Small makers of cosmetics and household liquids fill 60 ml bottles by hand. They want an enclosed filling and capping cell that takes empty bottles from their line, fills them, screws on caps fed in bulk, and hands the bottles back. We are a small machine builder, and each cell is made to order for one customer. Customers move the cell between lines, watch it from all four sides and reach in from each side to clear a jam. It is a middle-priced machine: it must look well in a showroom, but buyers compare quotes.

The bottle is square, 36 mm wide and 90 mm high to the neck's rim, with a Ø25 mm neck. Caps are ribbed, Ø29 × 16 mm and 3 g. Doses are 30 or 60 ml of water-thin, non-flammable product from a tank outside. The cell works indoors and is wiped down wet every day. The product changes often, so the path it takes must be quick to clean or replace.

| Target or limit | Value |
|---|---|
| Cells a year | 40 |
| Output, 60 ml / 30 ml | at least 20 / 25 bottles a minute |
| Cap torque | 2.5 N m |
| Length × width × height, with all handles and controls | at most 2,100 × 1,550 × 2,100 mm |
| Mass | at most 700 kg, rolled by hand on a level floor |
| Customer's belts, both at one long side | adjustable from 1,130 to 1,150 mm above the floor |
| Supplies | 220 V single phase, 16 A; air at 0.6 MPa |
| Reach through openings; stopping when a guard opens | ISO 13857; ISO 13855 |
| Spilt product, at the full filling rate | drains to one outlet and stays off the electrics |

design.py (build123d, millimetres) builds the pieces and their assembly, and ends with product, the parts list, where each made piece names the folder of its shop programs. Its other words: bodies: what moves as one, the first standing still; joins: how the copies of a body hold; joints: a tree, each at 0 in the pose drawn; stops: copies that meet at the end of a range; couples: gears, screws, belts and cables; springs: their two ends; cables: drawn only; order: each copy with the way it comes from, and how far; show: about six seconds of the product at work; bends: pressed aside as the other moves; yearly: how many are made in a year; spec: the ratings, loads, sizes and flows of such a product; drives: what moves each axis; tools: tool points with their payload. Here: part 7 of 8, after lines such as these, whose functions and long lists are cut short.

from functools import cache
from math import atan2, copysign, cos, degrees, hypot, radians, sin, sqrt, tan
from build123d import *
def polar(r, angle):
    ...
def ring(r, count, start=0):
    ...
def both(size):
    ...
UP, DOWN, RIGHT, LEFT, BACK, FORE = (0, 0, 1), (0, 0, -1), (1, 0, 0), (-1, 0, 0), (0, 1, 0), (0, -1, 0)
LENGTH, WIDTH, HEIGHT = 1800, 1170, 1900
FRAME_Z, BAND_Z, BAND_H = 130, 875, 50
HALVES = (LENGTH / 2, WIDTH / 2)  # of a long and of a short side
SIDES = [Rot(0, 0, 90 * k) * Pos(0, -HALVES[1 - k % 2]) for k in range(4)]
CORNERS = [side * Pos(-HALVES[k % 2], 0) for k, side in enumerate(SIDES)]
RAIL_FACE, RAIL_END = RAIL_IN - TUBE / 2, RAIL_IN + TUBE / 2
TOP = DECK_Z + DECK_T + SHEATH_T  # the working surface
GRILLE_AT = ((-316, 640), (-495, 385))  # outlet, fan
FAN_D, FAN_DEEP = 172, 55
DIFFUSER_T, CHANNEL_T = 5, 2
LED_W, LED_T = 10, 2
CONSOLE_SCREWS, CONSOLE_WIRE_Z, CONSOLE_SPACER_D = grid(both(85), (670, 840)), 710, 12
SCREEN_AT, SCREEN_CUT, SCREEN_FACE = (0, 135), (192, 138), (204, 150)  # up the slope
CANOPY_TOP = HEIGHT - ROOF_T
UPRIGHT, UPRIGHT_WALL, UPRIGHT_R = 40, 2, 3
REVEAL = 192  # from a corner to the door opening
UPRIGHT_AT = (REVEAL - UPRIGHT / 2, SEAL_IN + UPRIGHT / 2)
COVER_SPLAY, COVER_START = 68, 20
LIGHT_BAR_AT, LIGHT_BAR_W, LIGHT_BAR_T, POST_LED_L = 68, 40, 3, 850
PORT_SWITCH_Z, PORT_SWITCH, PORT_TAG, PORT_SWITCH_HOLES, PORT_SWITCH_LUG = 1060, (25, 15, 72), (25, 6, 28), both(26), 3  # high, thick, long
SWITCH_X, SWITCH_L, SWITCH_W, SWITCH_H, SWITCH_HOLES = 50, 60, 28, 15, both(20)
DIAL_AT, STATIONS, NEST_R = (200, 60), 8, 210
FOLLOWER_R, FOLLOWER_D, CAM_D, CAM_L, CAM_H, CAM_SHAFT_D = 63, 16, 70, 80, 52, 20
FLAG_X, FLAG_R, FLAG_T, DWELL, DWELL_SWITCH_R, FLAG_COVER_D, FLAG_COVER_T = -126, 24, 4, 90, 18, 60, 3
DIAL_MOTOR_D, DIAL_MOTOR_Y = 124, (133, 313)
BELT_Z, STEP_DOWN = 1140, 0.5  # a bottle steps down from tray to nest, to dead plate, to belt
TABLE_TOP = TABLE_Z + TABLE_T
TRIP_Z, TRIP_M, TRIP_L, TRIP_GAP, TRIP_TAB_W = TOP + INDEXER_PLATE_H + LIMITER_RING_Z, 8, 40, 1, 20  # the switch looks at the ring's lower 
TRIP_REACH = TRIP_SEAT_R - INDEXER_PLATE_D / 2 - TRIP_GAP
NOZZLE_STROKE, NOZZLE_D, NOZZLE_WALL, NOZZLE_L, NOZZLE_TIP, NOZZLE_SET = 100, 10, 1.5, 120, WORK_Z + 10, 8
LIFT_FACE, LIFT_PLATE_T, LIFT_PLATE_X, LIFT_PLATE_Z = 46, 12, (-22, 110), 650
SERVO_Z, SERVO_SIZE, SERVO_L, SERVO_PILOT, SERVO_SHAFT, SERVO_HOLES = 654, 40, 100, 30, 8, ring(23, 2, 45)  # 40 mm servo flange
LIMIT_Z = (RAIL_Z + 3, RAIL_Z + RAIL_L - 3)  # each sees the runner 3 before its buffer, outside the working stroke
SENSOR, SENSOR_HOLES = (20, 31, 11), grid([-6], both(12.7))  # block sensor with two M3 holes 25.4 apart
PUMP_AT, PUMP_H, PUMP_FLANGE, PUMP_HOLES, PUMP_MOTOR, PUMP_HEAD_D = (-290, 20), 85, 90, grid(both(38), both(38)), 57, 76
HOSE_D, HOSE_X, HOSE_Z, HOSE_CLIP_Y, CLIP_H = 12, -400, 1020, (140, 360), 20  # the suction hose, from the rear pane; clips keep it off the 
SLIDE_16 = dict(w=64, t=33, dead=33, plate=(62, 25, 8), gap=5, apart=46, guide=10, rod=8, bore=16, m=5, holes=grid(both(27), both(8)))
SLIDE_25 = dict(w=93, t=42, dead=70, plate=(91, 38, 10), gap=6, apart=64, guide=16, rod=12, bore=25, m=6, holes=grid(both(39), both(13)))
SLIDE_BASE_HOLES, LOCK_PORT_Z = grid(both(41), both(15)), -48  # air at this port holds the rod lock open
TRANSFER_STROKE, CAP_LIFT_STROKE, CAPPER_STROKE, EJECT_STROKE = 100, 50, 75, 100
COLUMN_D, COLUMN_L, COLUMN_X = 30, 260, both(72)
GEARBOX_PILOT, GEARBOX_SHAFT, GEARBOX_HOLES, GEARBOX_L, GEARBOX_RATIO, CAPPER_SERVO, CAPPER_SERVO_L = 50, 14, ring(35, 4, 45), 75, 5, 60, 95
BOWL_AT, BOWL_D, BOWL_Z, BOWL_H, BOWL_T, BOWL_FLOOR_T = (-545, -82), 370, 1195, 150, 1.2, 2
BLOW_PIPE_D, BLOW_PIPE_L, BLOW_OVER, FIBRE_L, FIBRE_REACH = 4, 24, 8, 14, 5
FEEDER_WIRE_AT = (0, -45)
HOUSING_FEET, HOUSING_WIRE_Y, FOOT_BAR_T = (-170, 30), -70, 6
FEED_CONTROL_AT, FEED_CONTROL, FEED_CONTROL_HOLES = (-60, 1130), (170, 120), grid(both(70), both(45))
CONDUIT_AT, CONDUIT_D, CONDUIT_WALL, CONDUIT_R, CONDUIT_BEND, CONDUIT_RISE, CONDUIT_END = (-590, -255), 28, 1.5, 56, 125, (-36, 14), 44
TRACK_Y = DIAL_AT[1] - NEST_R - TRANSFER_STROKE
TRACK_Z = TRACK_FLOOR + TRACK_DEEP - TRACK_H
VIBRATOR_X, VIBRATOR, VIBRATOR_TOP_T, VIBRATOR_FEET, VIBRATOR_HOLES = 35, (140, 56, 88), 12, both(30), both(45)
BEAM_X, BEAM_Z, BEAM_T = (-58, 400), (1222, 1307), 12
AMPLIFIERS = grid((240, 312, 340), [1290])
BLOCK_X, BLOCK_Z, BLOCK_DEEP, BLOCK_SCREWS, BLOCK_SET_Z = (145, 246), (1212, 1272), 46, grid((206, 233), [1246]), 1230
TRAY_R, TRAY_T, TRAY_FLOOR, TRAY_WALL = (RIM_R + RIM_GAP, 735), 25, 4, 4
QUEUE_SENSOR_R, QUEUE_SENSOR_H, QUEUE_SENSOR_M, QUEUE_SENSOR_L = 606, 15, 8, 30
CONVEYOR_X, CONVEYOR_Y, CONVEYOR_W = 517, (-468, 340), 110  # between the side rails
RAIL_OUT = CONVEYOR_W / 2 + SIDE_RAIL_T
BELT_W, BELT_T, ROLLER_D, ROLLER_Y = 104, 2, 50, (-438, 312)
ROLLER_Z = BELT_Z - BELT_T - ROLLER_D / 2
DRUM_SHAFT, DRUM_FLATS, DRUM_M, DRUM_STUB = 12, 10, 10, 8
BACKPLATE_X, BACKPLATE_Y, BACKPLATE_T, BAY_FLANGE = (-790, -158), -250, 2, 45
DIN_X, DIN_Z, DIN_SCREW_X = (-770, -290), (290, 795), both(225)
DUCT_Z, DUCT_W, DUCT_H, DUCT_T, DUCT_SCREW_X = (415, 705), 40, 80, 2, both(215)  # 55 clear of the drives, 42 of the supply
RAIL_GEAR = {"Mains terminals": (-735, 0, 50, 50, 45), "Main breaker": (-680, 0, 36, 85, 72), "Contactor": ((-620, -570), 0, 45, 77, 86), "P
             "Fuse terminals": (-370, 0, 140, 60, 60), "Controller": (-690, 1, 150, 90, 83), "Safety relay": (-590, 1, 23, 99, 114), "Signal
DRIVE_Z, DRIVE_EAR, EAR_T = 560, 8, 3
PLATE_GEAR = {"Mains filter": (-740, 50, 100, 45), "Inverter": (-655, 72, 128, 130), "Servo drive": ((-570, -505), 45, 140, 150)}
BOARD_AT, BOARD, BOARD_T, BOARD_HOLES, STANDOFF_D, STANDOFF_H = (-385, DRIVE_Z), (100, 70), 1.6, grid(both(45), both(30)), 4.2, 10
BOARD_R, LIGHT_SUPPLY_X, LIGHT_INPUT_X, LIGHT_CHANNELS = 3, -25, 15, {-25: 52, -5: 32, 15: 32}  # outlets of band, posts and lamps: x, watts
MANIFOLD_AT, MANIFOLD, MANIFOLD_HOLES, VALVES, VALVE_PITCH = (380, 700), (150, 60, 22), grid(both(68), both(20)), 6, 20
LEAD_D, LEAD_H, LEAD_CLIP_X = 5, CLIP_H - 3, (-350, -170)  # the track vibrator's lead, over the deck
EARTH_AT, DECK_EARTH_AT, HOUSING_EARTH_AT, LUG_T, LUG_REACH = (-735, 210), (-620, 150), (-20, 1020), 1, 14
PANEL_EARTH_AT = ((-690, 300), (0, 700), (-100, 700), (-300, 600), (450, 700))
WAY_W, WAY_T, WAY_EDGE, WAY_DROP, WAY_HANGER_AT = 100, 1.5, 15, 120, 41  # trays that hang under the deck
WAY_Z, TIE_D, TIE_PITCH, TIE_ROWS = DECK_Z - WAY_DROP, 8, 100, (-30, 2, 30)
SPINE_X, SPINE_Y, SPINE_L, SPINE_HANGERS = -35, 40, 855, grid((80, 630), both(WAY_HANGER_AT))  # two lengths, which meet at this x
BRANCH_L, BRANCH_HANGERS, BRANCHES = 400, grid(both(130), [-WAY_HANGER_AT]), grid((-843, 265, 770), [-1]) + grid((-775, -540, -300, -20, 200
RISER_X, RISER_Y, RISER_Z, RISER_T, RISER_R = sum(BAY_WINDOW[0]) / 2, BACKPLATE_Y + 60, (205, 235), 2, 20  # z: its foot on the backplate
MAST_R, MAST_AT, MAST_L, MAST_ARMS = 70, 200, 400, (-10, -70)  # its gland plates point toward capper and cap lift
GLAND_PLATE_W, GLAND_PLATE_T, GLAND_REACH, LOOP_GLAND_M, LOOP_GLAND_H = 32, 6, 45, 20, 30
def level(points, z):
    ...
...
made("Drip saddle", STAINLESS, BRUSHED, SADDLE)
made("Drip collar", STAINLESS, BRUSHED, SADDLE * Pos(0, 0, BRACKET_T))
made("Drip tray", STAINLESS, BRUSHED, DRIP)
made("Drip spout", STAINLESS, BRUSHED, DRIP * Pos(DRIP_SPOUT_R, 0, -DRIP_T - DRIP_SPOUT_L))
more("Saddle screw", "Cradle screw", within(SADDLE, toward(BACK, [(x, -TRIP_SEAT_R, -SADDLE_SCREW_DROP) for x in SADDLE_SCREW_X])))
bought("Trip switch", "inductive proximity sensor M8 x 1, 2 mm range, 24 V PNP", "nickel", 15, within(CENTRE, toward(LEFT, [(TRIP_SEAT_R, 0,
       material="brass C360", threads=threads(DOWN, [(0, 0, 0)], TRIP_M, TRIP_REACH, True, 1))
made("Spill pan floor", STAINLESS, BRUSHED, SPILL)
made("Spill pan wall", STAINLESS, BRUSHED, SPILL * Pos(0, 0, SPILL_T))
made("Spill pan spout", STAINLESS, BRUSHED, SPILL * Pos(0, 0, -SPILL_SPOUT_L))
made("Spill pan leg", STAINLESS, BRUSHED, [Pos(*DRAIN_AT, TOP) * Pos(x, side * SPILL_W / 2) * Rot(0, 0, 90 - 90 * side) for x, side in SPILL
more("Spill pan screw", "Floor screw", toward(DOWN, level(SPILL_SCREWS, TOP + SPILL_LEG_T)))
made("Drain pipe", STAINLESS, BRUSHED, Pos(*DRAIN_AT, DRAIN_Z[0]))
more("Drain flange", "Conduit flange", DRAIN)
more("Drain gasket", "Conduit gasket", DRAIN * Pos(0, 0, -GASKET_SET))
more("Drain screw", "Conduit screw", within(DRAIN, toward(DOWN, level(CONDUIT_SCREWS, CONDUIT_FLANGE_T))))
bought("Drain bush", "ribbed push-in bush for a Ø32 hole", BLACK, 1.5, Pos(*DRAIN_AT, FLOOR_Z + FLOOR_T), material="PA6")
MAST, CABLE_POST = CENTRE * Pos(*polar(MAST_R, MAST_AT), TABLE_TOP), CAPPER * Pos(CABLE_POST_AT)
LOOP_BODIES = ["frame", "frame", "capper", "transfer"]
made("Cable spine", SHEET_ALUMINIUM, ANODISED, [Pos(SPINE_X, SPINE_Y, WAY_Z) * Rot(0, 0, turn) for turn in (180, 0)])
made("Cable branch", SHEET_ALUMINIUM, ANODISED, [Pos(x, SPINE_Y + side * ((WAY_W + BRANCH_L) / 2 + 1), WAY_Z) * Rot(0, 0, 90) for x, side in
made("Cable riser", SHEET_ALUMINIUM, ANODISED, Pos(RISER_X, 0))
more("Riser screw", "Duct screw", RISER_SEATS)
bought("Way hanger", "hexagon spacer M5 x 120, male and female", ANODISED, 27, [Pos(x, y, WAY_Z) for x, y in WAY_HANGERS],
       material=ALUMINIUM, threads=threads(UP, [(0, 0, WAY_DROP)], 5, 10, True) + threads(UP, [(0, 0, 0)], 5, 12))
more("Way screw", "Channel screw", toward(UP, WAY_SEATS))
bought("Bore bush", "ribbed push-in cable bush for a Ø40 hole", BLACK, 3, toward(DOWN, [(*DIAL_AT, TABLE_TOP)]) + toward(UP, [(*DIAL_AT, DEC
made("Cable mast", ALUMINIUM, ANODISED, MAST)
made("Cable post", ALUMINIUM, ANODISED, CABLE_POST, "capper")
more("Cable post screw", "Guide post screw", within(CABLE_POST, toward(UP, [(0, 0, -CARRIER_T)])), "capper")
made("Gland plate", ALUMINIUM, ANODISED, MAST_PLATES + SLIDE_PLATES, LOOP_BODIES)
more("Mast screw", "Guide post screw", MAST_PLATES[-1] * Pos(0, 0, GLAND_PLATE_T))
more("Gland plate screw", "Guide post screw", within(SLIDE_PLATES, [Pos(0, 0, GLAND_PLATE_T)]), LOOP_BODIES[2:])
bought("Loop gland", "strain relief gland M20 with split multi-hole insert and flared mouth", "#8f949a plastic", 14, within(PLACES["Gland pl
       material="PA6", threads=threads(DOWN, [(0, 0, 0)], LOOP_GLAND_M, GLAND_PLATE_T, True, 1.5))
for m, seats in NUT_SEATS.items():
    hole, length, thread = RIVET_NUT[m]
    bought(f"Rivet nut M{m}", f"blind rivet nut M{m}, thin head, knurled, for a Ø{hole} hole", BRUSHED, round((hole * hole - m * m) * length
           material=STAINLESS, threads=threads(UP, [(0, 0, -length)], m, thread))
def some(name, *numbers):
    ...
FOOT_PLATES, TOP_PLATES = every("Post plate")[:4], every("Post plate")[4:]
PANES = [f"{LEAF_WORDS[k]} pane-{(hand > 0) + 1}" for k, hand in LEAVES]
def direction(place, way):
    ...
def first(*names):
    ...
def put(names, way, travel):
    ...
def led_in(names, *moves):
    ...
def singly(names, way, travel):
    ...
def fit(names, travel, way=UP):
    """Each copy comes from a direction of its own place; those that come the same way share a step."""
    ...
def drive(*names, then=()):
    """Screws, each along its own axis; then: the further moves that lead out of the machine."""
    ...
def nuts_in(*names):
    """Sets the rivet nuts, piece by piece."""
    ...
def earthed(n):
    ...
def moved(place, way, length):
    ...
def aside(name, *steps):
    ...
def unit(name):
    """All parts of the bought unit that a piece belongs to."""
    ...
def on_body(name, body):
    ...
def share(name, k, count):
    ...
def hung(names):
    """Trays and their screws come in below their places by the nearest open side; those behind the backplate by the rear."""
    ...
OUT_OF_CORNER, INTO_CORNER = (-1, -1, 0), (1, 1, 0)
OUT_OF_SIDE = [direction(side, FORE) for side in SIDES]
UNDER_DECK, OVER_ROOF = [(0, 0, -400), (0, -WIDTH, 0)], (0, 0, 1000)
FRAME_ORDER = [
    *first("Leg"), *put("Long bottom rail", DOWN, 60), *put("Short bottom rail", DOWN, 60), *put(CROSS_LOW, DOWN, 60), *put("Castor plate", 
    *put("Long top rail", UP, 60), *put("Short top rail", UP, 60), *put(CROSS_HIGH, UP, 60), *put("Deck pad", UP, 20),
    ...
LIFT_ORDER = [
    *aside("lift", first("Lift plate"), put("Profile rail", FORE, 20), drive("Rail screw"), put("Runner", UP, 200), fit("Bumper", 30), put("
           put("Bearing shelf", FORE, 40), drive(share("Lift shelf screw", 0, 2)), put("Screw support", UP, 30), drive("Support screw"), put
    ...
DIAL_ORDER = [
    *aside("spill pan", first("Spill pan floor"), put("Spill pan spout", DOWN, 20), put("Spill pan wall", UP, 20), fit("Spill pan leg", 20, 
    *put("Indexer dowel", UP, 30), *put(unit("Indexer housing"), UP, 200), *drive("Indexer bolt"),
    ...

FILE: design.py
FEED_ORDER = [
    *put("Track stand", UP, 200), *drive("Stand screw", then=UNDER_DECK),
    *aside("track", first("Track shelf"), put(["Vibrator base-1", "Vibrator top-1"], UP, 20), drive("Track vibrator screw")), *put("@track", UP, 300), *drive("Track shelf screw"),
    *aside("cap track", first("Cap track"), fit("Fibre head-2", 20)), *put("@cap track", UP, 200), *drive("Track screw"), *fit("Jet valve", 240),
    *aside("beam", first("Track guard"), put("Bowl chute", BACK, 40), nuts_in("Track guard"), put("Beam", FORE, 20), drive("Guard screw"), put("Fibre amplifier", FORE, 20), drive("Amplifier screw"),
           put("Beam block", FORE, 20), put("Escapement", BACK, 20), drive("Block screw", "Jack screw"), fit("Fibre head-3", 20)),
    *put("@beam", UP, 250), *drive("Block set screw"), *put("Beam strut", FORE, 30), *drive("Strut screw"), *put(every("Bottle cap")[1:], UP, 30),
    *aside("conduit", first("Conduit"), put("Conduit flange", DOWN, 50), fit(some("Deck bush", 6, 7), 26)), *put("Conduit gasket", UP, 20), *put("@conduit", UP, 100), *drive("Conduit screw"),
    *put(unit("Feeder base"), UP, 300), *drive("Feeder foot screw", then=UNDER_DECK),
    *aside("bowl", first("Bowl wall"), put("Bowl floor", DOWN, 20), put("Bowl spiral", UP, 170), put("Bowl outlet", UP, 100),
           put("Bowl wiper", UP, 100), fit("Blow pipe", 20), put("Fibre head-1", UP, 100)), *put("@bowl", UP, 200), *put("Bowl cone", UP, 170), *drive("Bowl bolt"),
    *aside("housing", first("Feeder housing"), earthed(6), put(["Housing spacer", "Feeder controller"], LEFT, 80), drive("Housing screw")), *led_in("@housing", (0, 0, 30), (-200, 0, 0)),
    *led_in("Housing foot bar", (0, 0, 27), (-100, 0, 0)), *drive("Housing foot screw"),
    *put("Housing cover", LEFT, 100), *drive("Housing cover screw"),
    *aside("infeed", first("Tray stand"), put(["Vibrator base-2", "Vibrator top-2"], UP, 20), drive("Tray vibrator screw")), *drive("Tray stand screw"),
    *put(share("Tray stand nut", 0, 4), UP, 40), *put(share("Tray stand nut", 1, 4), UP, 40), *put("@infeed", UP, 300), *put(share("Tray stand nut", 2, 4), UP, 40),
    *put("Dead plate", UP, 400), *drive("Dead plate screw"),
    *aside("outfeed", first(*unit("Outfeed frame")), put("Outfeed plate", UP, 20), drive("Outfeed screw")), *put("@outfeed", UP, 400),
    *put("Guide spacer", UP, 20), *put("Belt guide", UP, 400), *put("Belt guide washer", UP, 20), *drive("Belt guide screw"),
]
CONVEYOR_ORDER = [
    *aside("idler", first("Idler"), put(["Idler inner ring-1", "Idler outer ring-1"], LEFT, 20), put("Idler shaft", RIGHT, 120), put(["Idler inner ring-2", "Idler outer ring-2"], RIGHT, 20),
           put("Idler spacer-1", LEFT, 20), put("Idler spacer-2", RIGHT, 20), put("Idler washer-1", LEFT, 20), put("Idler washer-2", RIGHT, 20)),
    *aside("cradle", first("Conveyor cradle"), fit("Jack lug", 20, RIGHT)),
    *aside("conveyor", first("Side rail-1"), put("Belt bed", RIGHT, 20), drive(share("Bed screw", 0, 3)), put(unit("Drum shell"), RIGHT, 30), put("Drum nut-1", LEFT, 20),
           put("Tension plate-1", LEFT, 20), drive("Tension screw-1"), put("@idler", RIGHT, 20), drive("Idler screw-1"), put("Belt", RIGHT, 140), put("Side rail-2", RIGHT, 30),
           drive(share("Bed screw", 1, 3)), put("Drum nut-2", RIGHT, 20), put("Tension plate-2", RIGHT, 20), drive("Tension screw-2", "Idler screw-2"),
           fit("Take up block", 20), drive("Take up block screw", "Take up screw"),
           put("Conveyor sole", DOWN, 20), drive("Sole screw"), put("@cradle", DOWN, 20), drive("Cradle screw"), put("End cover", FORE, 40), drive("End cover screw")),
    *put("Conveyor foot", UP, 300), *drive("Conveyor foot screw", then=UNDER_DECK),
    *put("@conveyor", UP, 300), *drive("Conveyor jack screw"), *fit(["Star knob", "Cradle clamp washer"], 30), *drive("Cradle clamp screw"),
]

BAY_ORDER = [
    *aside("backplate", first("Backplate"), nuts_in("Backplate"), put("Board standoff", BACK, 20), put(["Din rail", "Cable duct", *PLATE_GEAR, "Edge trim", "Earth lug-1"], FORE, 20),
           drive("Din rail screw", "Duct screw", "Drive screw", "Earth screw-1"),
           singly(list(RAIL_GEAR), RIGHT, 640), put("Light board", FORE, 20), drive("Board screw")),
    *led_in("@backplate", (60, 0, 0), (0, -400, 0)), *put("Bay divider", FORE, 360),
    *aside("air", first("Air plate"), nuts_in("Air plate"), put("Valve manifold", RIGHT, 20), drive("Manifold screw")), *put("@air", BACK, 360),
    *led_in(some("Bay shim", 1, 2), (0, 45, 0), (0, 0, -40), (0, WIDTH, 0)),
    *[step for numbers, y in (((3, 4), -WIDTH), ((5, 6), WIDTH)) for step in led_in(some("Bay shim", *numbers), (-40, 0, 0), (0, 0, -20), (0, y, 0))],
    *[step for low in (0, 6) for numbers, y in (((1, 2, 5, 6), WIDTH), ((3, 4), -WIDTH)) for step in drive(some("Bay screw", *[low + n for n in numbers]), then=[(0, y, 0)])],
    *led_in("Cable riser", (0, 0, -12), (0, 100, 0), (-40, 0, 0), (0, WIDTH, 0)), *[step for copy in every("Cable spine") for step in led_in(copy, (0, 0, -30), (LENGTH, 0, 0))],
    *hung("Cable branch"), *hung("Way screw"), *drive("Riser screw", then=[(0, WIDTH, 0)]),
    *fit("Panel hanger", 100, FORE), *[step for pin, at in zip(every("Panel pin"), PLACES["Panel hanger"]) for step in drive(pin, then=[moved(at, FORE, 100)])],
]


def post_order(k):
    n, inward = k + 1, lambda length: moved(CORNERS[k], INTO_CORNER, length)
    return [
        *drive(share("Post screw", k, 2), then=[inward(200), OVER_ROOF]), *led_in(f"Deck bush-{n}", (0, 0, 30), inward(200), OVER_ROOF),
        *fit(f"Post strip-{n}", 100), *led_in(f"Lamp strip-{n}", inward(200), OVER_ROOF), *fit(f"Post lens-{n}", 100, OUT_OF_CORNER),
        *aside(f"post cover {n}", first(f"Post cover-{n}"), fit(f"Lamp diffuser-{n}", 100, DOWN)), *led_in(f"@post cover {n}", inward(80), OVER_ROOF),
        *drive(share("Cover screw", k, 8), then=[inward(50), OVER_ROOF]),
    ]


def sill_order(side, *fittings):
    word, out = LEAF_WORDS[side % 2], OUT_OF_SIDE[side]
    clamps = [k for k in range(len(PANE_CLAMPS)) if CHEEK_SIDES[SILL_CHEEKS[k // 2]] == side]
    return [
        *aside(f"{word} sill", first(f"{word} sill pane"), put(f"{word} sill frame", out, 20), fit([f"Pane clamp-{k + 1}" for k in clamps], 70, LEFT), *fittings),
        *put(f"@{word} sill", out, 40), *drive([screw for k in clamps for screw in share("Hinge screw", len(HINGE_PINS) + k, 2)]),
    ]


CANOPY_ORDER = [
    *aside("canopy", first(*FOOT_PLATES), put(["Upright", "Light bar"], UP, 20), put(TOP_PLATES, UP, 20), put(["Long head rail", "Short head rail"], UP, 50), put("Roof bar", UP, 50),
           nuts_in("Upright", "Long head rail", "Short head rail"), fit("Hinge block", 60, LEFT), fit(CHEEK_COPIES, 30, FORE)),
    *put("@canopy", UP, 1000), *[step for k in range(4) for step in post_order(k)],
    *fit("Door switch", 80, FORE), *[step for k, side in enumerate(SIDES) for step in drive(share("Switch screw", k, 4), then=[moved(side, FORE, 80)])],
    *fit(["Long seal", "Short seal", "Jamb seal", "Upper jamb seal"], 30), *sill_order(3),
    *sill_order(2, fit(on_body("Inner washer", "frame"), 20), fit("Port switch", 20), drive("Port stud"), fit(on_body("Outer washer", "frame"), 30), fit(["Port nut", "Hose bush"], 30)),
    *put("Port pad", BACK, 30),
    *aside("tray", first("Infeed tray"), fit("Queue sensor", 20)), *led_in("@tray", (0, 0, 140), moved(INFEED, RIGHT, 700)), *drive("Tray screw", then=[OVER_ROOF]),
    *led_in(every("Bottle")[len(NESTED):], OVER_ROOF), *put("Roof", UP, 20), *drive("Roof screw"),
    *[step for n in (1, 2) for step in aside(f"port cover {n}", first(f"Port cover-{n}"), fit(f"Port tag-{n}", 20)) + put(f"@port cover {n}", BACK, 30)], *fit("Port washer", 20), *fit("Port cover nut", 20),
]


def door_order(n):
    door, out = DOORS[n], OUT_OF_SIDE[LEAVES[n][0]]
    inward, hinges = [-c for c in out], [k for k, owner in enumerate(HINGE_DOORS) if owner == door]
    return [
        *aside(door, first(PANES[n]), put(PANES[n].replace("pane", "door frame"), out, 20), put(f"Door magnet-{n + 1}", inward, 20), put(on_body("Outer washer", door), out, 20),
               put(on_body("Handle", door) + on_body("Door knob", door), out, 20), put(on_body("Inner washer", door), inward, 20), drive(on_body("Handle screw", door)),
               *[put([f"Hinge base-{k + 1}", f"Hinge clamp-{k + 1}"], direction(HINGE_PINS[k], LEFT), 70) for k in hinges]),
        *put(f"@{door}", out, 40), *drive([screw for k in hinges for screw in share("Hinge screw", k, 2)]),
    ]


def hang(panel, side):
    """A panel slides in on its hangers' necks, and is drawn up on to their collars."""
    return led_in(panel, (0, 0, -4.2), [100 * c for c in OUT_OF_SIDE[side]])


PANEL_ORDER = [
    *aside("front", first("Front panel"), earthed(1), put(["Grille-1", "Filter mat-1"], FORE, 40), put(["Grille-2", "Filter mat-2", "Fan"], FORE, 100)), *hang("@front", 0),
    *aside("right", first("Right panel"), earthed(2)), *hang("@right", 1),
    *aside("console", first("Console lid"), fit(["Touch screen", "Stop button-1", "Reset button"], 40), put(some("Contact block", 1, 3), FORE, 120)),
    *aside("service", first("Service panel"), nuts_in("Service panel"), earthed(5), put(["Isolator knob", "Mains gland", "Air inlet", "Air unit"], BACK, 40),
           put(["Isolator", "Gland nut", "Inlet nut"], FORE, 80), drive("Air unit screw"), put("Console washer", BACK, 20), put("Console body", BACK, 20), put("Console spacer", BACK, 120),
           drive("Console screw"), put("Deck bush-5", BACK, 140), put("@console", BACK, 120), drive("Console lid screw")), *hang("@service", 2),
    *aside("rear", first("Rear panel"), earthed(3)), *hang("@rear", 2),
    *aside("left", first("Left panel"), earthed(4), put("Stop button-2", LEFT, 30), put("Contact block-2", RIGHT, 80)), *hang("@left", 3),
    *drive("Panel screw"), *put("Type plate", RIGHT, 10),
]
ORDER = FRAME_ORDER + LIFT_ORDER + CONVEYOR_ORDER + DIAL_ORDER + FEED_ORDER + BAY_ORDER + CANOPY_ORDER + [step for n in range(len(DOORS)) for step in door_order(n)] + PANEL_ORDER

# ================================================================ Cables, air tubes and the product hose
# On the trays, 220 V and earth lie in one bundle and the screened signals in another, tied every 100. The lines in the two bows are of drag-chain grade.
# The leads to the lift-off panels unplug. Plugs and cable ties are left off, and the supply cord ends outside its gland

GREY, DARK, ORANGE, GREEN, BLUE, EARTH = "#8f949a rubber", "black rubber", "#e07820 rubber", "#2f8f4f rubber", "#3f9be0 plastic", "#9bc53d rubber"
WIRE_Y, SLOT_PITCH, BEHIND_LIFT = BACKPLATE_Y - 22, 20, LIFT_FACE + LIFT_PLATE_T + 4
POWER_LANES, SIGNAL_LANES, SWEEP = (10, 7, 4), (-5, -4.5, 7), 60  # across a tray: first lane, pitch, count; the length that a line takes to leave it
OVER_TABLE_Z, BESIDE_TRACK_Y, BESIDE_TRACK_Z, BESIDE_BOWL_X = 1262, -208, 1200, -340


def cable(d, finish, *corners):
    """Straight runs with bends of three diameters or more; a corner is a point on the frame, (body, point) or (body, point, radius)."""
    owned = [(c[0], Vector(c[1]), *c[2:], 3.5 * d)[:3] if isinstance(tuple(c)[0], str) else ("frame", Vector(c), 3.5 * d) for c in corners]
    owned = [c for k, c in enumerate(owned) if k == 0 or (c[1] - owned[k - 1][1]).length > 0.5]
    runs = [b[1] - a[1] for a, b in zip(owned, owned[1:])]
    marks = [(*owned[0][:2], runs[0])]
    for k, (body, corner, radius) in enumerate(owned[1:-1]):
        before, after = runs[k], runs[k + 1]
        room = min(before.length * (0.95 if k == 0 else 0.49), after.length * (0.95 if k == len(runs) - 2 else 0.49))
        back = min(radius * tan(radians(before.get_angle(after)) / 2), room)
        if back > 0.1:
            marks += [(body, corner - before.normalized() * back, before), (body, corner + after.normalized() * back, after)]
    marks.append((*owned[-1][:2], runs[-1]))
    return {"d": d, "finish": finish, "through": [[body, [round(c, 1) for c in point], [round(c, 3) for c in way.normalized()]] for body, point, way in marks]}


def spot(place, *point):
    return tuple((place * Pos(*point)).position)


def socket(place, point, way, lead, body="frame"):
    """The last two corners of a cable that enters at a point of a place, from a direction."""
    return [(body, spot(place, Vector(point) + Vector(way) * lead)), (body, spot(place, point))]


def to_lug(place, lead):
    return socket(place, (LUG_REACH, 0, 2.5), RIGHT, lead)


def terminal(name, dx=0, copy=0, duct=0):
    """A terminal of the gear on the backplate, in line with a slot of the duct that it faces; and that duct."""
    if name in RAIL_GEAR:
        xs, duct, _, h, _ = RAIL_GEAR[name]
        z = DIN_Z[duct]
    else:
        (xs, _, h, _), z = PLATE_GEAR[name], DRIVE_Z
    x = sum(DIN_X) / 2 + SLOT_PITCH * round((each(xs)[copy] + dx - sum(DIN_X) / 2) / SLOT_PITCH)
    return x, z + (h / 2 if DUCT_Z[duct] > z else -h / 2), duct


def board_terminal(dx, duct):
    return sum(DIN_X) / 2 + SLOT_PITCH * round((BOARD_AT[0] + dx - sum(DIN_X) / 2) / SLOT_PITCH), DRIVE_Z + (BOARD[1] / 2 if duct else -BOARD[1] / 2), duct


def into_duct(start, lane):
    x, z, duct = start
    return [(x, WIRE_Y, z), (x, WIRE_Y, DUCT_Z[duct] + lane)]


def link(n, d, finish, start, end):
    """Joins two terminals along a duct, or round the ducts' left ends."""
    lane = 4 * (n % 7) - 12
    across = [(DIN_X[0] - 12, WIRE_Y - 4 * (n % 7), DUCT_Z[duct] + lane) for duct in (start[2], end[2])] if start[2] != end[2] else []
    return cable(d, finish, *into_duct(start, lane), *across, *into_duct(end, lane)[::-1])


def tray_lane(lanes, n):
    """Where the nth line of a bundle lies on the trays, as (across, up)."""
    start, pitch, count = lanes
    return start + pitch * (n % count), 4 + abs(pitch) * (n // count)


def on_trays(start, across, up, xy):
    """From an x on the spine, along it and along the nearest branch, to a point in plan."""
    (x, y), side = xy, copysign(1, xy[1] - SPINE_Y)
    corners = [Vector(start, SPINE_Y + across), Vector(x, SPINE_Y + across)]
    if abs(y - SPINE_Y) > 1.5 * WAY_W:
        branch = min((at for at, hand in BRANCHES if hand == side), key=lambda at: abs(at - x)) + across
        corners[1:] = [Vector(branch, SPINE_Y + across), Vector(branch, SPINE_Y + side * min(abs(y - SPINE_Y), WAY_W / 2 + BRANCH_L))]
    if (corners[-1] - Vector(xy)).length < SWEEP:
        corners[-1] -= (corners[-1] - corners[-2]).normalized() * SWEEP
    return level([(c.X, c.Y) for c in corners] + [xy], WAY_Z + up)


def field(lanes, n, d, finish, start, xy, *rest):
    """From a terminal along its duct, through the backplate's window, up the riser and over the trays to a point in plan."""
    across, up = tray_lane(lanes, n)
    lane = copysign(up / 2, DUCT_Z[start[2]] - start[1])
    x, y, low = RISER_X + across, RISER_Y - up, DUCT_Z[start[2]] + lane
    return cable(d, finish, *into_duct(start, lane), (x, WIRE_Y, low), (x, y, low), (x, y, WAY_Z + up), *on_trays(x, across, up, xy), *rest)


def bundle(lanes, finishes):
    """The field cables of some kinds; those that go furthest lie lowest."""
    rows = sorted((row for row in FIELD if row[1] in finishes), key=lambda row: -abs(row[3][0] - RISER_X) - abs(row[3][1] - SPINE_Y))
    return [field(lanes, n, *row) for n, row in enumerate(rows)]


def rise(xy, z, *rest):
    return [xy, (*xy, z), *rest]


def entering(corners):
    """Drops in plan above the first of the corners."""
    return [tuple(corners[0][1])[:2], *corners]


BORE_LANES = iter(seen(CENTRE, ring(15, 13) + ring(8, 6, 18) + [(0, 0)]))


def over_table(z, corners, *via):
    """Up the indexer's bore, across at a height, and on to a socket."""
    return rise(next(BORE_LANES), z, *[(*xy, z) for xy in via], (*corners[0][1][:2], z), *corners)


def ports(place, size, stroke, body="frame"):
    return [socket(place, (size["w"] / 2 + 14, 0, z), RIGHT, 15, body) for z in (-12, 10 - size["dead"] - stroke)]


def reeds(place, size, stroke, side, body="frame"):
    return socket(place, (0, side * (size["t"] / 2 - 2), -size["dead"] - stroke), DOWN, 12, body)


def looped(k, n, count, corners):
    """Line n of a count: up the bore, up the mast, to which it is tied, and in a free bow of 60 radius from gland k to its fellow on the slide."""
    fixed, moving = (at.position + Vector(polar(3.2, 135 + 360 * n / count)) for at in PLACES["Loop gland"][k::2])
    tied, body = spot(MAST, polar(COLUMN_D / 2 + 3.2, MAST_ARMS[k] + 60 * n / count))[:2], LOOP_BODIES[k + 2]
    radius = hypot(moving.X - fixed.X, moving.Y - fixed.Y) / 2
    crest, carrier = max(fixed.Z, moving.Z) + LOOP_GLAND_H + 20 + radius, body if moving.Z > fixed.Z else "frame"
    return rise(next(BORE_LANES), TABLE_TOP + 60 + 5 * n, (*tied, TABLE_TOP + 60 + 5 * n), (*tied, fixed.Z - 85), fixed - Vector(0, 0, 25),
                *[(carrier, (end.X, end.Y, crest), radius) for end in (fixed, moving)], (body, moving - Vector(0, 0, 12)), *corners)


def to_capper(n, z):
    return looped(0, n, 2, socket(CAPPER_MOTOR, (CAPPER_SERVO / 2 + 10, 0, z - CAPPER_SERVO_L), RIGHT, (48, 34)[n], "capper"))


def lift_socket(z):
    return entering(socket(PLACES["Lift stator"][0], (SERVO_SIZE / 2 + 10, 0, z - SERVO_L), RIGHT, BEHIND_LIFT - SERVO_SIZE / 2 - 10))


def under_lift(x, *rest):
    """Down the back of the lift's plate, round its lower edge, and up inside the cover."""
    (x, y, _), back, z = spot(LIFT, x, LIFT_FACE - SENSOR[2] / 2, 0), spot(LIFT, 0, BEHIND_LIFT, 0)[1], LIFT_PLATE_Z - 12
    return [(x, back), (x, back, z), (x, y, z), *[(x + dx, y, z) for dx, z in rest]]


def behind_panel(place, deep, x=0):
    return entering(socket(place, (x, 0, -deep), DOWN, 25))


def through_panel(place, out, *rest):
    return [spot(place, 0, 0, -60)[:2], spot(place, 0, 0, -60), spot(place, 0, 0, out), *rest]


def up_post(k, z, *rest):
    return rise(POST_WIRES[k], z, *[spot(CORNERS[k], *point) for point in rest])


def band_end(k):
    """Up beside the rail, and through the channel's lower flange to the strip."""
    bush = spot(PLACES["Channel bush"][k], 0, 0, 0)[:2]
    return rise(bush, BAND_MIDDLE + 12, spot(SIDES[k], HALVES[k % 2] - RAIL_END - 25, RAIL_FACE - CHANNEL_T - LED_T, BAND_MIDDLE + 12))


def switch_end(k, x):
    return spot(SIDES[k % 4], x, UPRIGHT_AT[1], CANOPY_TOP - UPRIGHT - 4)


def round_post(k):
    """Under the head rails, past the cover of post k."""
    return [spot(CORNERS[k % 4], *xy, CANOPY_TOP - UPRIGHT - 4) for xy in ((UPRIGHT_AT[1], 260), (COVER_SPLAY, REVEAL + 12), (REVEAL + 12, COVER_SPLAY), (260, UPRIGHT_AT[1]))]


def air_tube(valve, port, xy, *rest):
    x, y, z = spot(PLACES["Valve manifold"][0], (valve - (VALVES - 1) / 2) * VALVE_PITCH, 36, MANIFOLD[2] + (9, 25)[port])
    across, up = tray_lane(POWER_LANES, 12 + 2 * valve + port)
    branch, low = min((at for at, side in BRANCHES if side > 0), key=lambda at: abs(at - x)) + across, WAY_Z + tray_lane(POWER_LANES, 2 * valve + port)[1]
    return cable(4, BLUE, (x, y, z), (x, y, low), (branch, y, low), *on_trays(branch, across, up, xy), *rest)


def fibre(k, *rest):
    """From an amplifier, round the beam's end, and back along the track."""
    (x, z), end = AMPLIFIERS[k], BEAM_X[1] + 12
    top = [spot(ON_BEAM, u, z + dz, 9) for u, dz in ((x - 6, SENSOR[1] / 2), (x - 6, 26 - k), (end, 26 - k))]
    return cable(2, DARK, *top, (end, BESIDE_TRACK_Y + 3 * k, BESIDE_TRACK_Z + 4), *rest)


def from_housing(k, xy, *rest):
    """From the feeder controller, down through the deck and on to the trays."""
    x, y, (across, up) = HOUSING_WIRE[0], HOUSING_WIRE_Y + 6 * k, tray_lane(POWER_LANES, 13 + k)
    return cable(LEAD_D, GREY, (x, y, FEED_CONTROL_AT[1] - FEED_CONTROL[1] / 2), (x, y, WAY_Z + up), *on_trays(x, across, up, xy), *rest)


SIGNAL, FUSED, RELAY = (lambda dx=0, name=name: terminal(name, dx) for name in ("Signal terminals", "Fuse terminals", "Safety relay"))
PROTECTIVE = terminal("Mains terminals", 10)
CAPPER_SLIDE, PUMP_PORTS = PLACES["Capper cylinder"][0], [spot(PUMP, x, 48, 24) for x in both(26)]
CONDUIT_ARC = [spot(CONDUIT, CONDUIT_R - x, 0, CONDUIT_RISE[1] + z) for x, z in (polar(CONDUIT_R / cos(radians(CONDUIT_BEND / 8)), CONDUIT_BEND * k / 8) for k in (1, 3, 5, 7))]
CONDUIT_MOUTH = Vector(CONDUIT_ARC[-1]) + Vector(sin(radians(CONDUIT_BEND)), 0, cos(radians(CONDUIT_BEND))) * (CONDUIT_END + 40)
BAND_OUTLET, POST_OUTLET, LAMP_OUTLET = (board_terminal(x, 1) for x in LIGHT_CHANNELS)
SWITCH_ENDS = (SWITCH_X - SWITCH_L / 2, SWITCH_X + SWITCH_L / 2)
NOZZLE_TOP, JET = spot(PLACES["Nozzle"][0], 0, 0, NOZZLE_L), PLACES["Jet valve"][0]

LINKS = [
    (6, DARK, terminal("Mains terminals", 10), terminal("Main breaker", -10)), (6, DARK, terminal("Main breaker", 10), terminal("Mains filter", -10)),
    (6, DARK, terminal("Mains filter", 10), terminal("Contactor", -10)), (5, DARK, terminal("Mains filter", 10), terminal("Power supply", -20)),
    (6, DARK, terminal("Contactor", 10), terminal("Contactor", -20, 1)), (5, DARK, terminal("Mains filter", 10), terminal("Inverter", -15)),
    (9, BLUE, terminal("Power supply"), FUSED(-60)),  # the 24 V feed, in the duct's far lane for its wide bends
    *[(5, DARK, terminal("Mains filter", 10), terminal("Servo drive", -10, k)) for k in (0, 1)],
    (4, BLUE, FUSED(-40), terminal("Controller", -60)), (4, BLUE, FUSED(-40), RELAY()), (4, BLUE, FUSED(-20), SIGNAL(-90)),
    (4, BLUE, FUSED(), board_terminal(LIGHT_SUPPLY_X, 0)),
    # Pump and drum motors: a fuse for the one and a fuse for the others, each with its own pole in both contactors
    *[(4, BLUE, *ends) for way, pole, signal in ((20, -10, -70), (40, 10, -30))
      for ends in ((FUSED(way), terminal("Contactor", pole)), (terminal("Contactor", pole), terminal("Contactor", pole + 10, 1)), (terminal("Contactor", pole + 10, 1), SIGNAL(signal)))],
    # Safe torque off, two channels in each lead
    (4, GREY, RELAY(), terminal("Inverter", -15, duct=1)), *[(4, GREY, RELAY(), terminal("Servo drive", dx, k, 1)) for k, dx in enumerate((-20, -5))],
    *[(3, GREY, RELAY(), terminal("Contactor", 0, k)) for k in (0, 1)], (3, GREY, RELAY(), terminal("Controller", 60)),
    (4, GREY, terminal("Controller", -40), terminal("Inverter", 20, duct=1)), *[(4, GREY, terminal("Controller", 20 * k), terminal("Servo drive", -10, k, 1)) for k in (0, 1)],
    (6, GREY, terminal("Controller", 40), SIGNAL(-50)), (3, GREY, terminal("Controller", -20), board_terminal(LIGHT_INPUT_X, 0)),
]
FIELD = [
    (7, DARK, terminal("Mains terminals", -10), *behind_panel(PLACES["Isolator"][0], 60, 10)),
    (7, ORANGE, terminal("Inverter", 20), *rise(DECK_GLANDS["motor"], spot(DIAL_MOTOR, 0, 0, 0)[2], spot(DIAL_MOTOR, -DIAL_MOTOR_D / 2 - 25, 90, 0))),
    (6, ORANGE, terminal("Servo drive", 15), *lift_socket(43)), (5, GREEN, terminal("Servo drive", 15, 0, 1), *lift_socket(12)),
    (6, ORANGE, terminal("Servo drive", 15, 1), *to_capper(0, 43)), (5, GREEN, terminal("Servo drive", 15, 1, 1), *to_capper(1, 12)),
    (6, DARK, terminal("Contactor", 20, 1), *rise((HOUSING_WIRE[0] + 6, HOUSING_WIRE_Y + 3), FEED_CONTROL_AT[1] - FEED_CONTROL[1] / 2)),
    (4, GREY, terminal("Controller", 40), *rise((HOUSING_WIRE[0] - 6, HOUSING_WIRE_Y + 3), FEED_CONTROL_AT[1] - FEED_CONTROL[1] / 2)),
    (6, GREY, SIGNAL(-10), *rise(DECK_GLANDS["pump"], TOP + PUMP_H, spot(PUMP, 0, 0, -76))),
    (6, GREY, SIGNAL(-10), *rise(DECK_GLANDS["drum"], ROLLER_Z, (CONVEYOR_X - RAIL_OUT - DRUM_STUB + 28, ROLLER_Y[0], ROLLER_Z))),
    (4, GREY, SIGNAL(10), *rise(DECK_GLANDS["dwell"], TOP + CAM_H + DWELL_SWITCH_R, spot(PLACES["Dwell switch"][0], 0, 0, 31))),
    (4, GREY, SIGNAL(10), *rise(DECK_GLANDS["trip"], TRIP_Z, *socket(PLACES["Trip switch"][0], (0, 0, TRIP_L - TRIP_REACH), UP, 15))),
    (4, GREY, SIGNAL(-10), *rise(DECK_GLANDS["outfeed"], BELT_Z - 20)),
    *[(4, GREY, RELAY(), *rise(DECK_GLANDS[f"{word} port"], PORT_SWITCH_Z - PORT_SWITCH[0] / 2 - 40, *socket(at, (0, -PORT_SWITCH[0] / 2, PORT_SWITCH[1] / 2), FORE, 40)))
      for word, at in zip(("infeed", "outfeed"), PLACES["Port switch"])],
    (3, GREY, SIGNAL(10), *under_lift(0, (0, LIMIT_Z[0] - SENSOR[1] / 2))), (3, GREY, SIGNAL(10), *under_lift(-16, (0, LIMIT_Z[1] - 60), (16, LIMIT_Z[1] - 40), (16, LIMIT_Z[1] - SENSOR[1] / 2))),
    *[(3, GREY, SIGNAL(30), *over_table(OVER_TABLE_Z + 6, socket(at, (-SENSOR[0] / 2, 0, SENSOR[2] / 2), LEFT, 18))) for at in PHOTO_SENSORS],
    (3, GREY, SIGNAL(50), *over_table(OVER_TABLE_Z - 30, reeds(EJECTOR, SLIDE_16, EJECT_STROKE, 1))),
    (3, GREY, SIGNAL(50), *over_table(OVER_TABLE_Z - 20, socket(CAPPER_SLIDE, (0, SLIDE_25["t"] / 2 - 2, -100), BACK, 24))),
    (3, GREY, SIGNAL(50), *over_table(OVER_TABLE_Z + 40, socket(TRANSFER, (0, 2 - SLIDE_16["t"] / 2, -SLIDE_16["dead"] - TRANSFER_STROKE), DOWN, 90), (DIAL_AT[0] - 40, DIAL_AT[1] + 60))),
    (3, GREY, SIGNAL(50), *looped(1, 0, 4, socket(CAP_LIFT, (SLIDE_16["w"] / 2, 6, -45), RIGHT, 18, "transfer"))),
    (4, GREY, SIGNAL(70), *rise((DECK_GLANDS["jet"][0] + 2.3, DECK_GLANDS["jet"][1]), 1080, spot(ON_BEAM, AMPLIFIERS[1][0] + 40, 1200, 20), spot(ON_BEAM, AMPLIFIERS[2][0] + 4, 1240, 6), spot(ON_BEAM, AMPLIFIERS[2][0] + 4, AMPLIFIERS[2][1] - SENSOR[1] / 2, 6))),
    (6, GREY, SIGNAL(70), *entering(socket(PLACES["Valve manifold"][0], (-MANIFOLD[0] / 2, 0, 11), LEFT, 80))),
    (3, GREY, SIGNAL(30), *rise((DECK_GLANDS["infeed"][0], DECK_GLANDS["infeed"][1] - 2.5), 1100, *socket(PLACES["Queue sensor"][0], (0, 0, QUEUE_SENSOR_L - TRAY_WALL), UP, 30, "tray"))),
    (5, GREY, RELAY(), *through_panel(PLACES["Mains gland"][1], 56, *socket(PLACES["Air unit"][0], (-30, 64, 32), BACK, 30))),
    (4, GREY, RELAY(), *behind_panel(PLACES["Contact block"][1], 45)),
    *[(4, GREY, RELAY(), *through_panel(CONSOLE * Pos(x, CONSOLE_WIRE_Z), 30, *socket(at, (0, 0, -45), DOWN, 30))) for x, at in zip(both(6), PLACES["Contact block"][::2])],
    (6, GREY, terminal("Controller", 60), *through_panel(CONSOLE * Pos(0, CONSOLE_WIRE_Z), 36, *socket(PLACES["Touch screen"][0], (0, 0.3 - SCREEN_CUT[1] / 2, -20), FORE, 50))),
    (4, GREY, RELAY(), *up_post(0, CANOPY_TOP - 24, (160, 160, CANOPY_TOP - 24)), *round_post(0)[2:], switch_end(0, -SWITCH_ENDS[1])),
    *[(3, GREY, BAND_OUTLET, *band_end(k)) for k in range(4)],
    *[(3, GREY, POST_OUTLET, *up_post(k, 1030, (45, 95, 1030), (48, 48, 1030), (LIGHT_BAR_AT - 2.5, LIGHT_BAR_AT - 2.5, 1030))) for k in range(4)],
    *[(3, GREY, LAMP_OUTLET, *up_post(k, 1000, (LIGHT_BAR_AT + 2.5, LIGHT_BAR_AT + 2.5, 1000))) for k in range(4)],
    *[(4, EARTH, PROTECTIVE, *rise(to_lug(at, 30)[0][1][:2], to_lug(at, 30)[0][1][2], to_lug(at, 30)[1])) for at in EARTH_SEATS[1:]],
    *[(4, EARTH, PROTECTIVE, spot(at, 0, 0, 50)[:2], spot(at, 60, 0, 50), *to_lug(at, 46)) for at in EARTH_STUDS[1:5]],
    (4, EARTH, PROTECTIVE, *rise((HOUSING_WIRE[0] + 5, HOUSING_WIRE_Y - 5), TOP + 50, spot(EARTH_STUDS[5], 42, 0, 14), *to_lug(EARTH_STUDS[5], 24))),
]
AIR_TUBES = [
    *[(0, port, *over_table(OVER_TABLE_Z + 50 + 6 * port, ends)) for port, ends in enumerate(ports(TRANSFER, SLIDE_16, TRANSFER_STROKE))],
    *[(1, port, *looped(1, 2 + port, 4, ends)) for port, ends in enumerate(ports(CAP_LIFT, SLIDE_16, CAP_LIFT_STROKE, "transfer"))],
    *[(2, port, *over_table((1325, OVER_TABLE_Z - 10)[port], ends)) for port, ends in enumerate(ports(CAPPER_SLIDE, SLIDE_25, CAPPER_STROKE))],
    *[(3, port, *over_table(OVER_TABLE_Z + 12 * port, ends)) for port, ends in enumerate(ports(EJECTOR, SLIDE_16, EJECT_STROKE))],
    (4, 0, *rise((DECK_GLANDS["jet"][0] - 2.3, DECK_GLANDS["jet"][1]), 1000, *socket(JET, (COLUMN_D / 2 + 34, 0, 0), RIGHT, 35))),
    (5, 1, *over_table(OVER_TABLE_Z + 16, socket(CAPPER_SLIDE, (SLIDE_25["w"] / 2 + 14, 0, LOCK_PORT_Z), RIGHT, 28))),
    # Below its gland the cup's tube hangs in an S, which is longer than the way to the lowered cup
    (5, 0, *looped(1, 1, 4, [("transfer", spot(CAP_LIFT, 52, 4, -88)), ("transfer", spot(CAP_LIFT, 50, 88, -88), 25), ("cup", spot(CAP_LIFT, 50, 88, -32), 25), *socket(PLACES["Suction cup"][0], (0, 0, 10), UP, 45, "cup")])),
]
CABLES = [
    cable(9, DARK, spot(PLACES["Mains gland"][0], 0, 0, 40), spot(PLACES["Mains gland"][0], 0, 0, -110), *[end for _, end in socket(PLACES["Isolator"][0], (-10, 0, -60), DOWN, 50)]),
    cable(4, EARTH, (EARTH_AT[0], WIRE_Y, DIN_Z[0] - 25), (EARTH_AT[0], WIRE_Y, DIN_Z[0] - 38), *to_lug(EARTH_SEATS[0], 12)),
    cable(4, EARTH, (EARTH_AT[0] + 14, WIRE_Y, DIN_Z[0] - 25), (EARTH_AT[0] + 14, WIRE_Y, DIN_Z[0] - 60), (EARTH_AT[0] + 14, -420, DIN_Z[0] - 60), (PANEL_EARTH_AT[0][0], -520, 380), *to_lug(EARTH_STUDS[0], 50)),
    *[link(n, *row) for n, row in enumerate(LINKS)], *bundle(POWER_LANES, (DARK, ORANGE, EARTH)), *bundle(SIGNAL_LANES, (GREY, GREEN)), *[air_tube(*row) for row in AIR_TUBES],
    cable(3, GREY, *into_duct(FUSED(60), 0), (GRILLE_AT[1][0] + 60, WIRE_Y, DUCT_Z[0]), (GRILLE_AT[1][0] + 60, -420, DUCT_Z[0]), *socket(PLACES["Fan"][0], (0, 0, -FAN_DEEP), DOWN, 30)),
    from_housing(-1, DECK_GLANDS["bowl"], spot(FEEDER, *FEEDER_WIRE_AT, 125), spot(FEEDER, 0, -30, 125)),

    from_housing(0, *rise((CONDUIT_AT[0], SPINE_Y - WAY_W), BAND_Z + 14), (*CONDUIT_AT, BAND_Z + 14), *CONDUIT_ARC, tuple(CONDUIT_MOUTH),
                 (-380, TRACK_Y, TOP + LEAD_H), (-110, TRACK_Y, TOP + LEAD_H), (-110, TRACK_Y, TRACK_Z - VIBRATOR[2] + 10), spot(VIBRATORS[0], -VIBRATOR[0] / 2, 0, 10)),
    from_housing(1, *rise((DECK_GLANDS["infeed"][0], DECK_GLANDS["infeed"][1] + 2), 1000), *socket(VIBRATORS[1], (-VIBRATOR[0] / 2, 0, 10), LEFT, 50)),
    *[cable(4, GREY, *[spot(ON_BEAM, x + dx, z + dz, 6) for (x, z), dx, dz in ((a, 5, 15.5), (a, 5, 32), (b, 0, 32), (b, 0, 15.5))]) for a, b in zip(AMPLIFIERS, AMPLIFIERS[1:])],
    *[cable(4, GREY, switch_end(k, -SWITCH_ENDS[0]), switch_end(k, SWITCH_ENDS[0])) for k in range(4)],
    *[cable(4, GREY, switch_end(k, SWITCH_ENDS[1]), *round_post(k + 1), switch_end(k + 1, -SWITCH_ENDS[1])) for k in range(3)],

    cable(8, BLUE, *socket(PLACES["Air unit"][0], (-62, 0, 28), LEFT, 40)[::-1], spot(PLACES["Air inlet"][0], 20, 60, 70), *socket(PLACES["Air inlet"][0], (0, 0, 8), UP, 62)),
    cable(8, BLUE, *socket(PLACES["Air inlet"][0], (0, 0, 0), DOWN, 80)[::-1], *socket(PLACES["Valve manifold"][0], (-55, -MANIFOLD[1] / 2, 11), FORE, 90)),
    cable(4, BLUE, *socket(JET, (COLUMN_D / 2 + 11, 0, 34), UP, 30)[::-1], (BLOCK_X[0] + 50, TRACK_Y - 26, 1150), (BLOCK_X[0] + 5, BESIDE_TRACK_Y - 5, BESIDE_TRACK_Z),
          (BESIDE_BOWL_X, BESIDE_TRACK_Y - 5, BESIDE_TRACK_Z), (BESIDE_BOWL_X, 170, 1240), *socket(PLACES["Blow pipe"][0], (0, 0, BLOW_PIPE_L), UP, 40, "bowl")),
    fibre(0, (BESIDE_BOWL_X + 6, BESIDE_TRACK_Y, BESIDE_TRACK_Z + 4), (BESIDE_BOWL_X + 6, 120, 1240), (BOWL_AT[0], 130, BOWL_Z + BOWL_H + 10), *socket(FIBRE_HEADS[0], (0, 0, FIBRE_L - FIBRE_REACH), UP, 60, "bowl")),
    *[fibre(k, (FIBRE_HEADS[k].position.X + 40, BESIDE_TRACK_Y + 3 * k, BESIDE_TRACK_Z + 4), *socket(FIBRE_HEADS[k], (0, 0, FIBRE_L - FIBRE_REACH), UP, 18, body)) for k, body in ((1, "track"), (2, "frame"))],
    # Silicone hose of 8 bore, in one length from the tank to the pump and all above the deck; it is cut short outside the pane, and the lengths that are pushed over barbs and nozzle, and their ear clips, are left off
    cable(HOSE_D, WHITE, *[(HOSE_X, HALVES[1] + y, z) for y, z in ((20, HOSE_Z), (-70, HOSE_Z), (-170, TOP + CLIP_H))], *[(HOSE_X, PUMP_AT[1] + 40, z) for z in (TOP + CLIP_H, 1135)],
          (*PUMP_PORTS[0][:2], 1135), PUMP_PORTS[0]),
    cable(HOSE_D, WHITE, PUMP_PORTS[1], (*PUMP_PORTS[1][:2], 1330), ("nozzle", (*NOZZLE_TOP[:2], NOZZLE_TOP[2] + 56)), ("nozzle", NOZZLE_TOP)),
]

if __name__ == "__main__":
    assembly = Compound(children=[
        *[at * make_leg() for at in PLACES["Leg"]],  # Leg
        *[at * make_long_bottom_rail() for at in PLACES["Long bottom rail"]],  # Long bottom rail
        *[at * make_short_bottom_rail() for at in PLACES["Short bottom rail"]],  # Short bottom rail
        *[at * make_long_top_rail() for at in PLACES["Long top rail"]],  # Long top rail
        *[at * make_short_top_rail() for at in PLACES["Short top rail"]],  # Short top rail
        *[at * make_cross_member() for at in PLACES["Cross member"]],  # Cross member
        *[at * make_castor_plate() for at in PLACES["Castor plate"]],  # Castor plate
        *[at * make_deck_pad() for at in PLACES["Deck pad"]],  # Deck pad
        *[at * make_corner_rib() for at in PLACES["Corner rib"]],  # Corner rib
        *[at * make_corner_cover() for at in PLACES["Corner cover"]],  # Corner cover
        *[at * make_castor_top() for at in PLACES["Castor top"]],  # Castor top
        *[at * make_castor_fork() for at in PLACES["Castor fork"]],  # Castor fork
        *[at * make_castor_wheel() for at in PLACES["Castor wheel"]],  # Castor wheel
        *[at * make_screw("ISO4762 M8x12") for at in PLACES["Castor screw"]],  # Castor screw
        *[at * make_floor_pan() for at in PLACES["Floor pan"]],  # Floor pan
        *[at * make_screw("ISO7380 M5x12") for at in PLACES["Floor screw"]],  # Floor screw
        *[at * make_deck() for at in PLACES["Deck"]],  # Deck
        *[at * make_screw("ISO10642 M10x25") for at in PLACES["Deck screw"]],  # Deck screw
        *[at * make_deck_sheath() for at in PLACES["Deck sheath"]],  # Deck sheath
        *[at * make_front_panel() for at in PLACES["Front panel"]],  # Front panel
        *[at * make_right_panel() for at in PLACES["Right panel"]],  # Right panel
        *[at * make_rear_panel() for at in PLACES["Rear panel"]],  # Rear panel
        *[at * make_left_panel() for at in PLACES["Left panel"]],  # Left panel
        *[at * make_service_panel() for at in PLACES["Service panel"]],  # Service panel
        *[at * make_panel_hanger() for at in PLACES["Panel hanger"]],  # Panel hanger
        *[at * make_screw("ISO4762 M6x25") for at in PLACES["Panel pin"]],  # Panel pin
        *[at * make_screw("ISO4762 M6x14") for at in PLACES["Panel screw"]],  # Panel screw
        *[at * make_type_plate() for at in PLACES["Type plate"]],  # Type plate
        *[at * make_grille() for at in PLACES["Grille"]],  # Grille
        *[at * make_filter_mat() for at in PLACES["Filter mat"]],  # Filter mat
        *[at * make_fan() for at in PLACES["Fan"]],  # Fan
        *[at * make_long_channel() for at in PLACES["Long channel"]],  # Long channel
        *[at * make_short_channel() for at in PLACES["Short channel"]],  # Short channel
        *[at * make_screw("ISO7380 M5x12") for at in PLACES["Channel screw"]],  # Channel screw
        *[at * make_long_band_strip() for at in PLACES["Long band strip"]],  # Long band strip
        *[at * make_short_band_strip() for at in PLACES["Short band strip"]],  # Short band strip
        *[at * make_band_diffuser() for at in PLACES["Band diffuser"]],  # Band diffuser
        *[at * make_post_plate() for at in PLACES["Post plate"]],  # Post plate
        *[at * make_upright() for at in PLACES["Upright"]],  # Upright
        *[at * make_light_bar() for at in PLACES["Light bar"]],  # Light bar
        *[at * make_long_head_rail() for at in PLACES["Long head rail"]],  # Long head rail
        *[at * make_short_head_rail() for at in PLACES["Short head rail"]],  # Short head rail
        *[at * make_roof_bar() for at in PLACES["Roof bar"]],  # Roof bar
        *[at * make_post_cheek() for at in PLACES["Post cheek"]],  # Post cheek
        *[at * make_right_sill_cheek() for at in PLACES["Right sill cheek"]],  # Right sill cheek
        *[at * make_left_sill_cheek() for at in PLACES["Left sill cheek"]],  # Left sill cheek
        *[at * make_hinge_block() for at in PLACES["Hinge block"]],  # Hinge block
        *[at * make_screw("ISO4762 M8x20") for at in PLACES["Post screw"]],  # Post screw
        *[at * make_post_strip() for at in PLACES["Post strip"]],  # Post strip
        *[at * make_lamp_strip() for at in PLACES["Lamp strip"]],  # Lamp strip
        *[at * make_post_lens() for at in PLACES["Post lens"]],  # Post lens
        *[at * make_post_cover() for at in PLACES["Post cover"]],  # Post cover
        *[at * make_lamp_diffuser() for at in PLACES["Lamp diffuser"]],  # Lamp diffuser
        *[at * make_screw("ISO7380 M4x12") for at in PLACES["Cover screw"]],  # Cover screw
        *[at * make_roof() for at in PLACES["Roof"]],  # Roof
        *[at * make_screw("ISO7380 M4x12") for at in PLACES["Roof screw"]],  # Roof screw
        *[at * make_long_pane() for at in PLACES["Long pane"]],  # Long pane
        *[at * make_long_door_frame() for at in PLACES["Long door frame"]],  # Long door frame
        *[at * make_short_pane() for at in PLACES["Short pane"]],  # Short pane
        *[at * make_short_door_frame() for at in PLACES["Short door frame"]],  # Short door frame
        *[at * make_long_upper_pane() for at in PLACES["Long upper pane"]],  # Long upper pane
        *[at * make_long_upper_door_frame() for at in PLACES["Long upper door frame"]],  # Long upper door frame
        *[at * make_short_upper_pane() for at in PLACES["Short upper pane"]],  # Short upper pane
        *[at * make_short_upper_door_frame() for at in PLACES["Short upper door frame"]],  # Short upper door frame
        *[at * make_long_sill_pane() for at in PLACES["Long sill pane"]],  # Long sill pane
        *[at * make_long_sill_frame() for at in PLACES["Long sill frame"]],  # Long sill frame
        *[at * make_long_seal() for at in PLACES["Long seal"]],  # Long seal
        *[at * make_short_sill_pane() for at in PLACES["Short sill pane"]],  # Short sill pane
        *[at * make_short_sill_frame() for at in PLACES["Short sill frame"]],  # Short sill frame
        *[at * make_short_seal() for at in PLACES["Short seal"]],  # Short seal
        *[at * make_jamb_seal() for at in PLACES["Jamb seal"]],  # Jamb seal
        *[at * make_upper_jamb_seal() for at in PLACES["Upper jamb seal"]],  # Upper jamb seal
        *[at * make_port_pad() for at in PLACES["Port pad"]],  # Port pad
        *[at * make_pane_clamp() for at in PLACES["Pane clamp"]],  # Pane clamp
        *[at * make_hinge_base() for at in PLACES["Hinge base"]],  # Hinge base
        *[at * make_hinge_clamp() for at in PLACES["Hinge clamp"]],  # Hinge clamp
        *[at * make_screw("ISO7380 M5x16") for at in PLACES["Hinge screw"]],  # Hinge screw
        *[at * make_handle() for at in PLACES["Handle"]],  # Handle
        *[at * make_door_knob() for at in PLACES["Door knob"]],  # Door knob
        *[at * make_outer_washer() for at in PLACES["Outer washer"]],  # Outer washer
        *[at * make_inner_washer() for at in PLACES["Inner washer"]],  # Inner washer
        *[at * make_screw("ISO7380 M5x25") for at in PLACES["Handle screw"]],  # Handle screw
        *[at * make_door_switch() for at in PLACES["Door switch"]],  # Door switch
        *[at * make_door_magnet() for at in PLACES["Door magnet"]],  # Door magnet
        *[at * make_screw("ISO4762 M4x25") for at in PLACES["Switch screw"]],  # Switch screw
        *[at * make_port_switch() for at in PLACES["Port switch"]],  # Port switch
        *[at * make_hex_screw("ISO4017 M5x35") for at in PLACES["Port stud"]],  # Port stud
        *[at * make_nut(5) for at in PLACES["Port nut"]],  # Port nut
        *[at * make_port_cover() for at in PLACES["Port cover"]],  # Port cover
        *[at * make_port_tag() for at in PLACES["Port tag"]],  # Port tag
        *[at * make_indexer_housing() for at in PLACES["Indexer housing"]],  # Indexer housing
        *[at * make_indexer_plate() for at in PLACES["Indexer plate"]],  # Indexer plate
        *[at * make_crossed_roller_ring() for at in PLACES["Crossed roller ring"]],  # Crossed roller ring
        *[at * make_indexer_cam() for at in PLACES["Indexer cam"]],  # Indexer cam
        *[at * make_taper_bearing() for at in PLACES["Taper bearing"]],  # Taper bearing
        *[at * make_worm_box() for at in PLACES["Worm box"]],  # Worm box
        *[at * make_dial_stator() for at in PLACES["Dial stator"]],  # Dial stator
        *[at * make_dial_rotor() for at in PLACES["Dial rotor"]],  # Dial rotor
        *[at * make_dial_brake() for at in PLACES["Dial brake"]],  # Dial brake
        *[at * make_dwell_switch() for at in PLACES["Dwell switch"]],  # Dwell switch
        *[at * make_spring_pin(8, 24) for at in PLACES["Indexer dowel"]],  # Indexer dowel
        *[at * make_screw("ISO4762 M8x130") for at in PLACES["Indexer bolt"]],  # Indexer bolt
        *[at * make_limiter_hub() for at in PLACES["Limiter hub"]],  # Limiter hub
        *[at * make_limiter_flange() for at in PLACES["Limiter flange"]],  # Limiter flange
        *[at * make_dial() for at in PLACES["Dial"]],  # Dial
        *[at * make_dowel("ISO2338 6x20") for at in PLACES["Hub dowel"]],  # Hub dowel
        *[at * make_screw("ISO4762 M6x25") for at in PLACES["Hub screw"]],  # Hub screw
        *[at * make_dial_upstand() for at in PLACES["Dial upstand"]],  # Dial upstand
        *[at * make_spring_pin(4, 16) for at in PLACES["Nest pin"]],  # Nest pin
        *[at * make_nest() for at in PLACES["Nest"]],  # Nest
        *[at * make_washer("Nest") for at in PLACES["Nest washer"]],  # Nest washer
        *[at * make_screw("ISO7380 M5x20") for at in PLACES["Nest screw"]],  # Nest screw
        *[at * make_centre_post() for at in PLACES["Centre post"]],  # Centre post
        *[at * make_station_table() for at in PLACES["Station table"]],  # Station table
        *[at * make_dowel("ISO2338 8x80") for at in PLACES["Table dowel"]],  # Table dowel
        *[at * make_screw("ISO4762 M6x80") for at in PLACES["Table screw"]],  # Table screw
        *[at * make_guide_post() for at in PLACES["Guide post"]],  # Guide post
        *[at * make_screw("ISO4762 M6x25") for at in PLACES["Guide post screw"]],  # Guide post screw
        *[at * make_guide_rail() for at in PLACES["Guide rail"]],  # Guide rail
        *[at * make_washer("Guide rail") for at in PLACES["Guide rail washer"]],  # Guide rail washer
        *[at * make_screw("ISO7380 M6x20") for at in PLACES["Guide rail screw"]],  # Guide rail screw
        *[at * make_drip_saddle() for at in PLACES["Drip saddle"]],  # Drip saddle
        *[at * make_drip_collar() for at in PLACES["Drip collar"]],  # Drip collar
        *[at * make_drip_tray() for at in PLACES["Drip tray"]],  # Drip tray
        *[at * make_drip_spout() for at in PLACES["Drip spout"]],  # Drip spout
        *[at * make_trip_switch() for at in PLACES["Trip switch"]],  # Trip switch
        *[at * make_spill_pan_floor() for at in PLACES["Spill pan floor"]],  # Spill pan floor
        *[at * make_spill_pan_wall() for at in PLACES["Spill pan wall"]],  # Spill pan wall
        *[at * make_spill_pan_spout() for at in PLACES["Spill pan spout"]],  # Spill pan spout
        *[at * make_spill_pan_leg() for at in PLACES["Spill pan leg"]],  # Spill pan leg
        *[at * make_drain_pipe() for at in PLACES["Drain pipe"]],  # Drain pipe
        *[at * make_drain_bush() for at in PLACES["Drain bush"]],  # Drain bush
        *[at * make_lift_plate() for at in PLACES["Lift plate"]],  # Lift plate
        *[at * make_bonded_seal() for at in PLACES["Bonded seal"]],  # Bonded seal
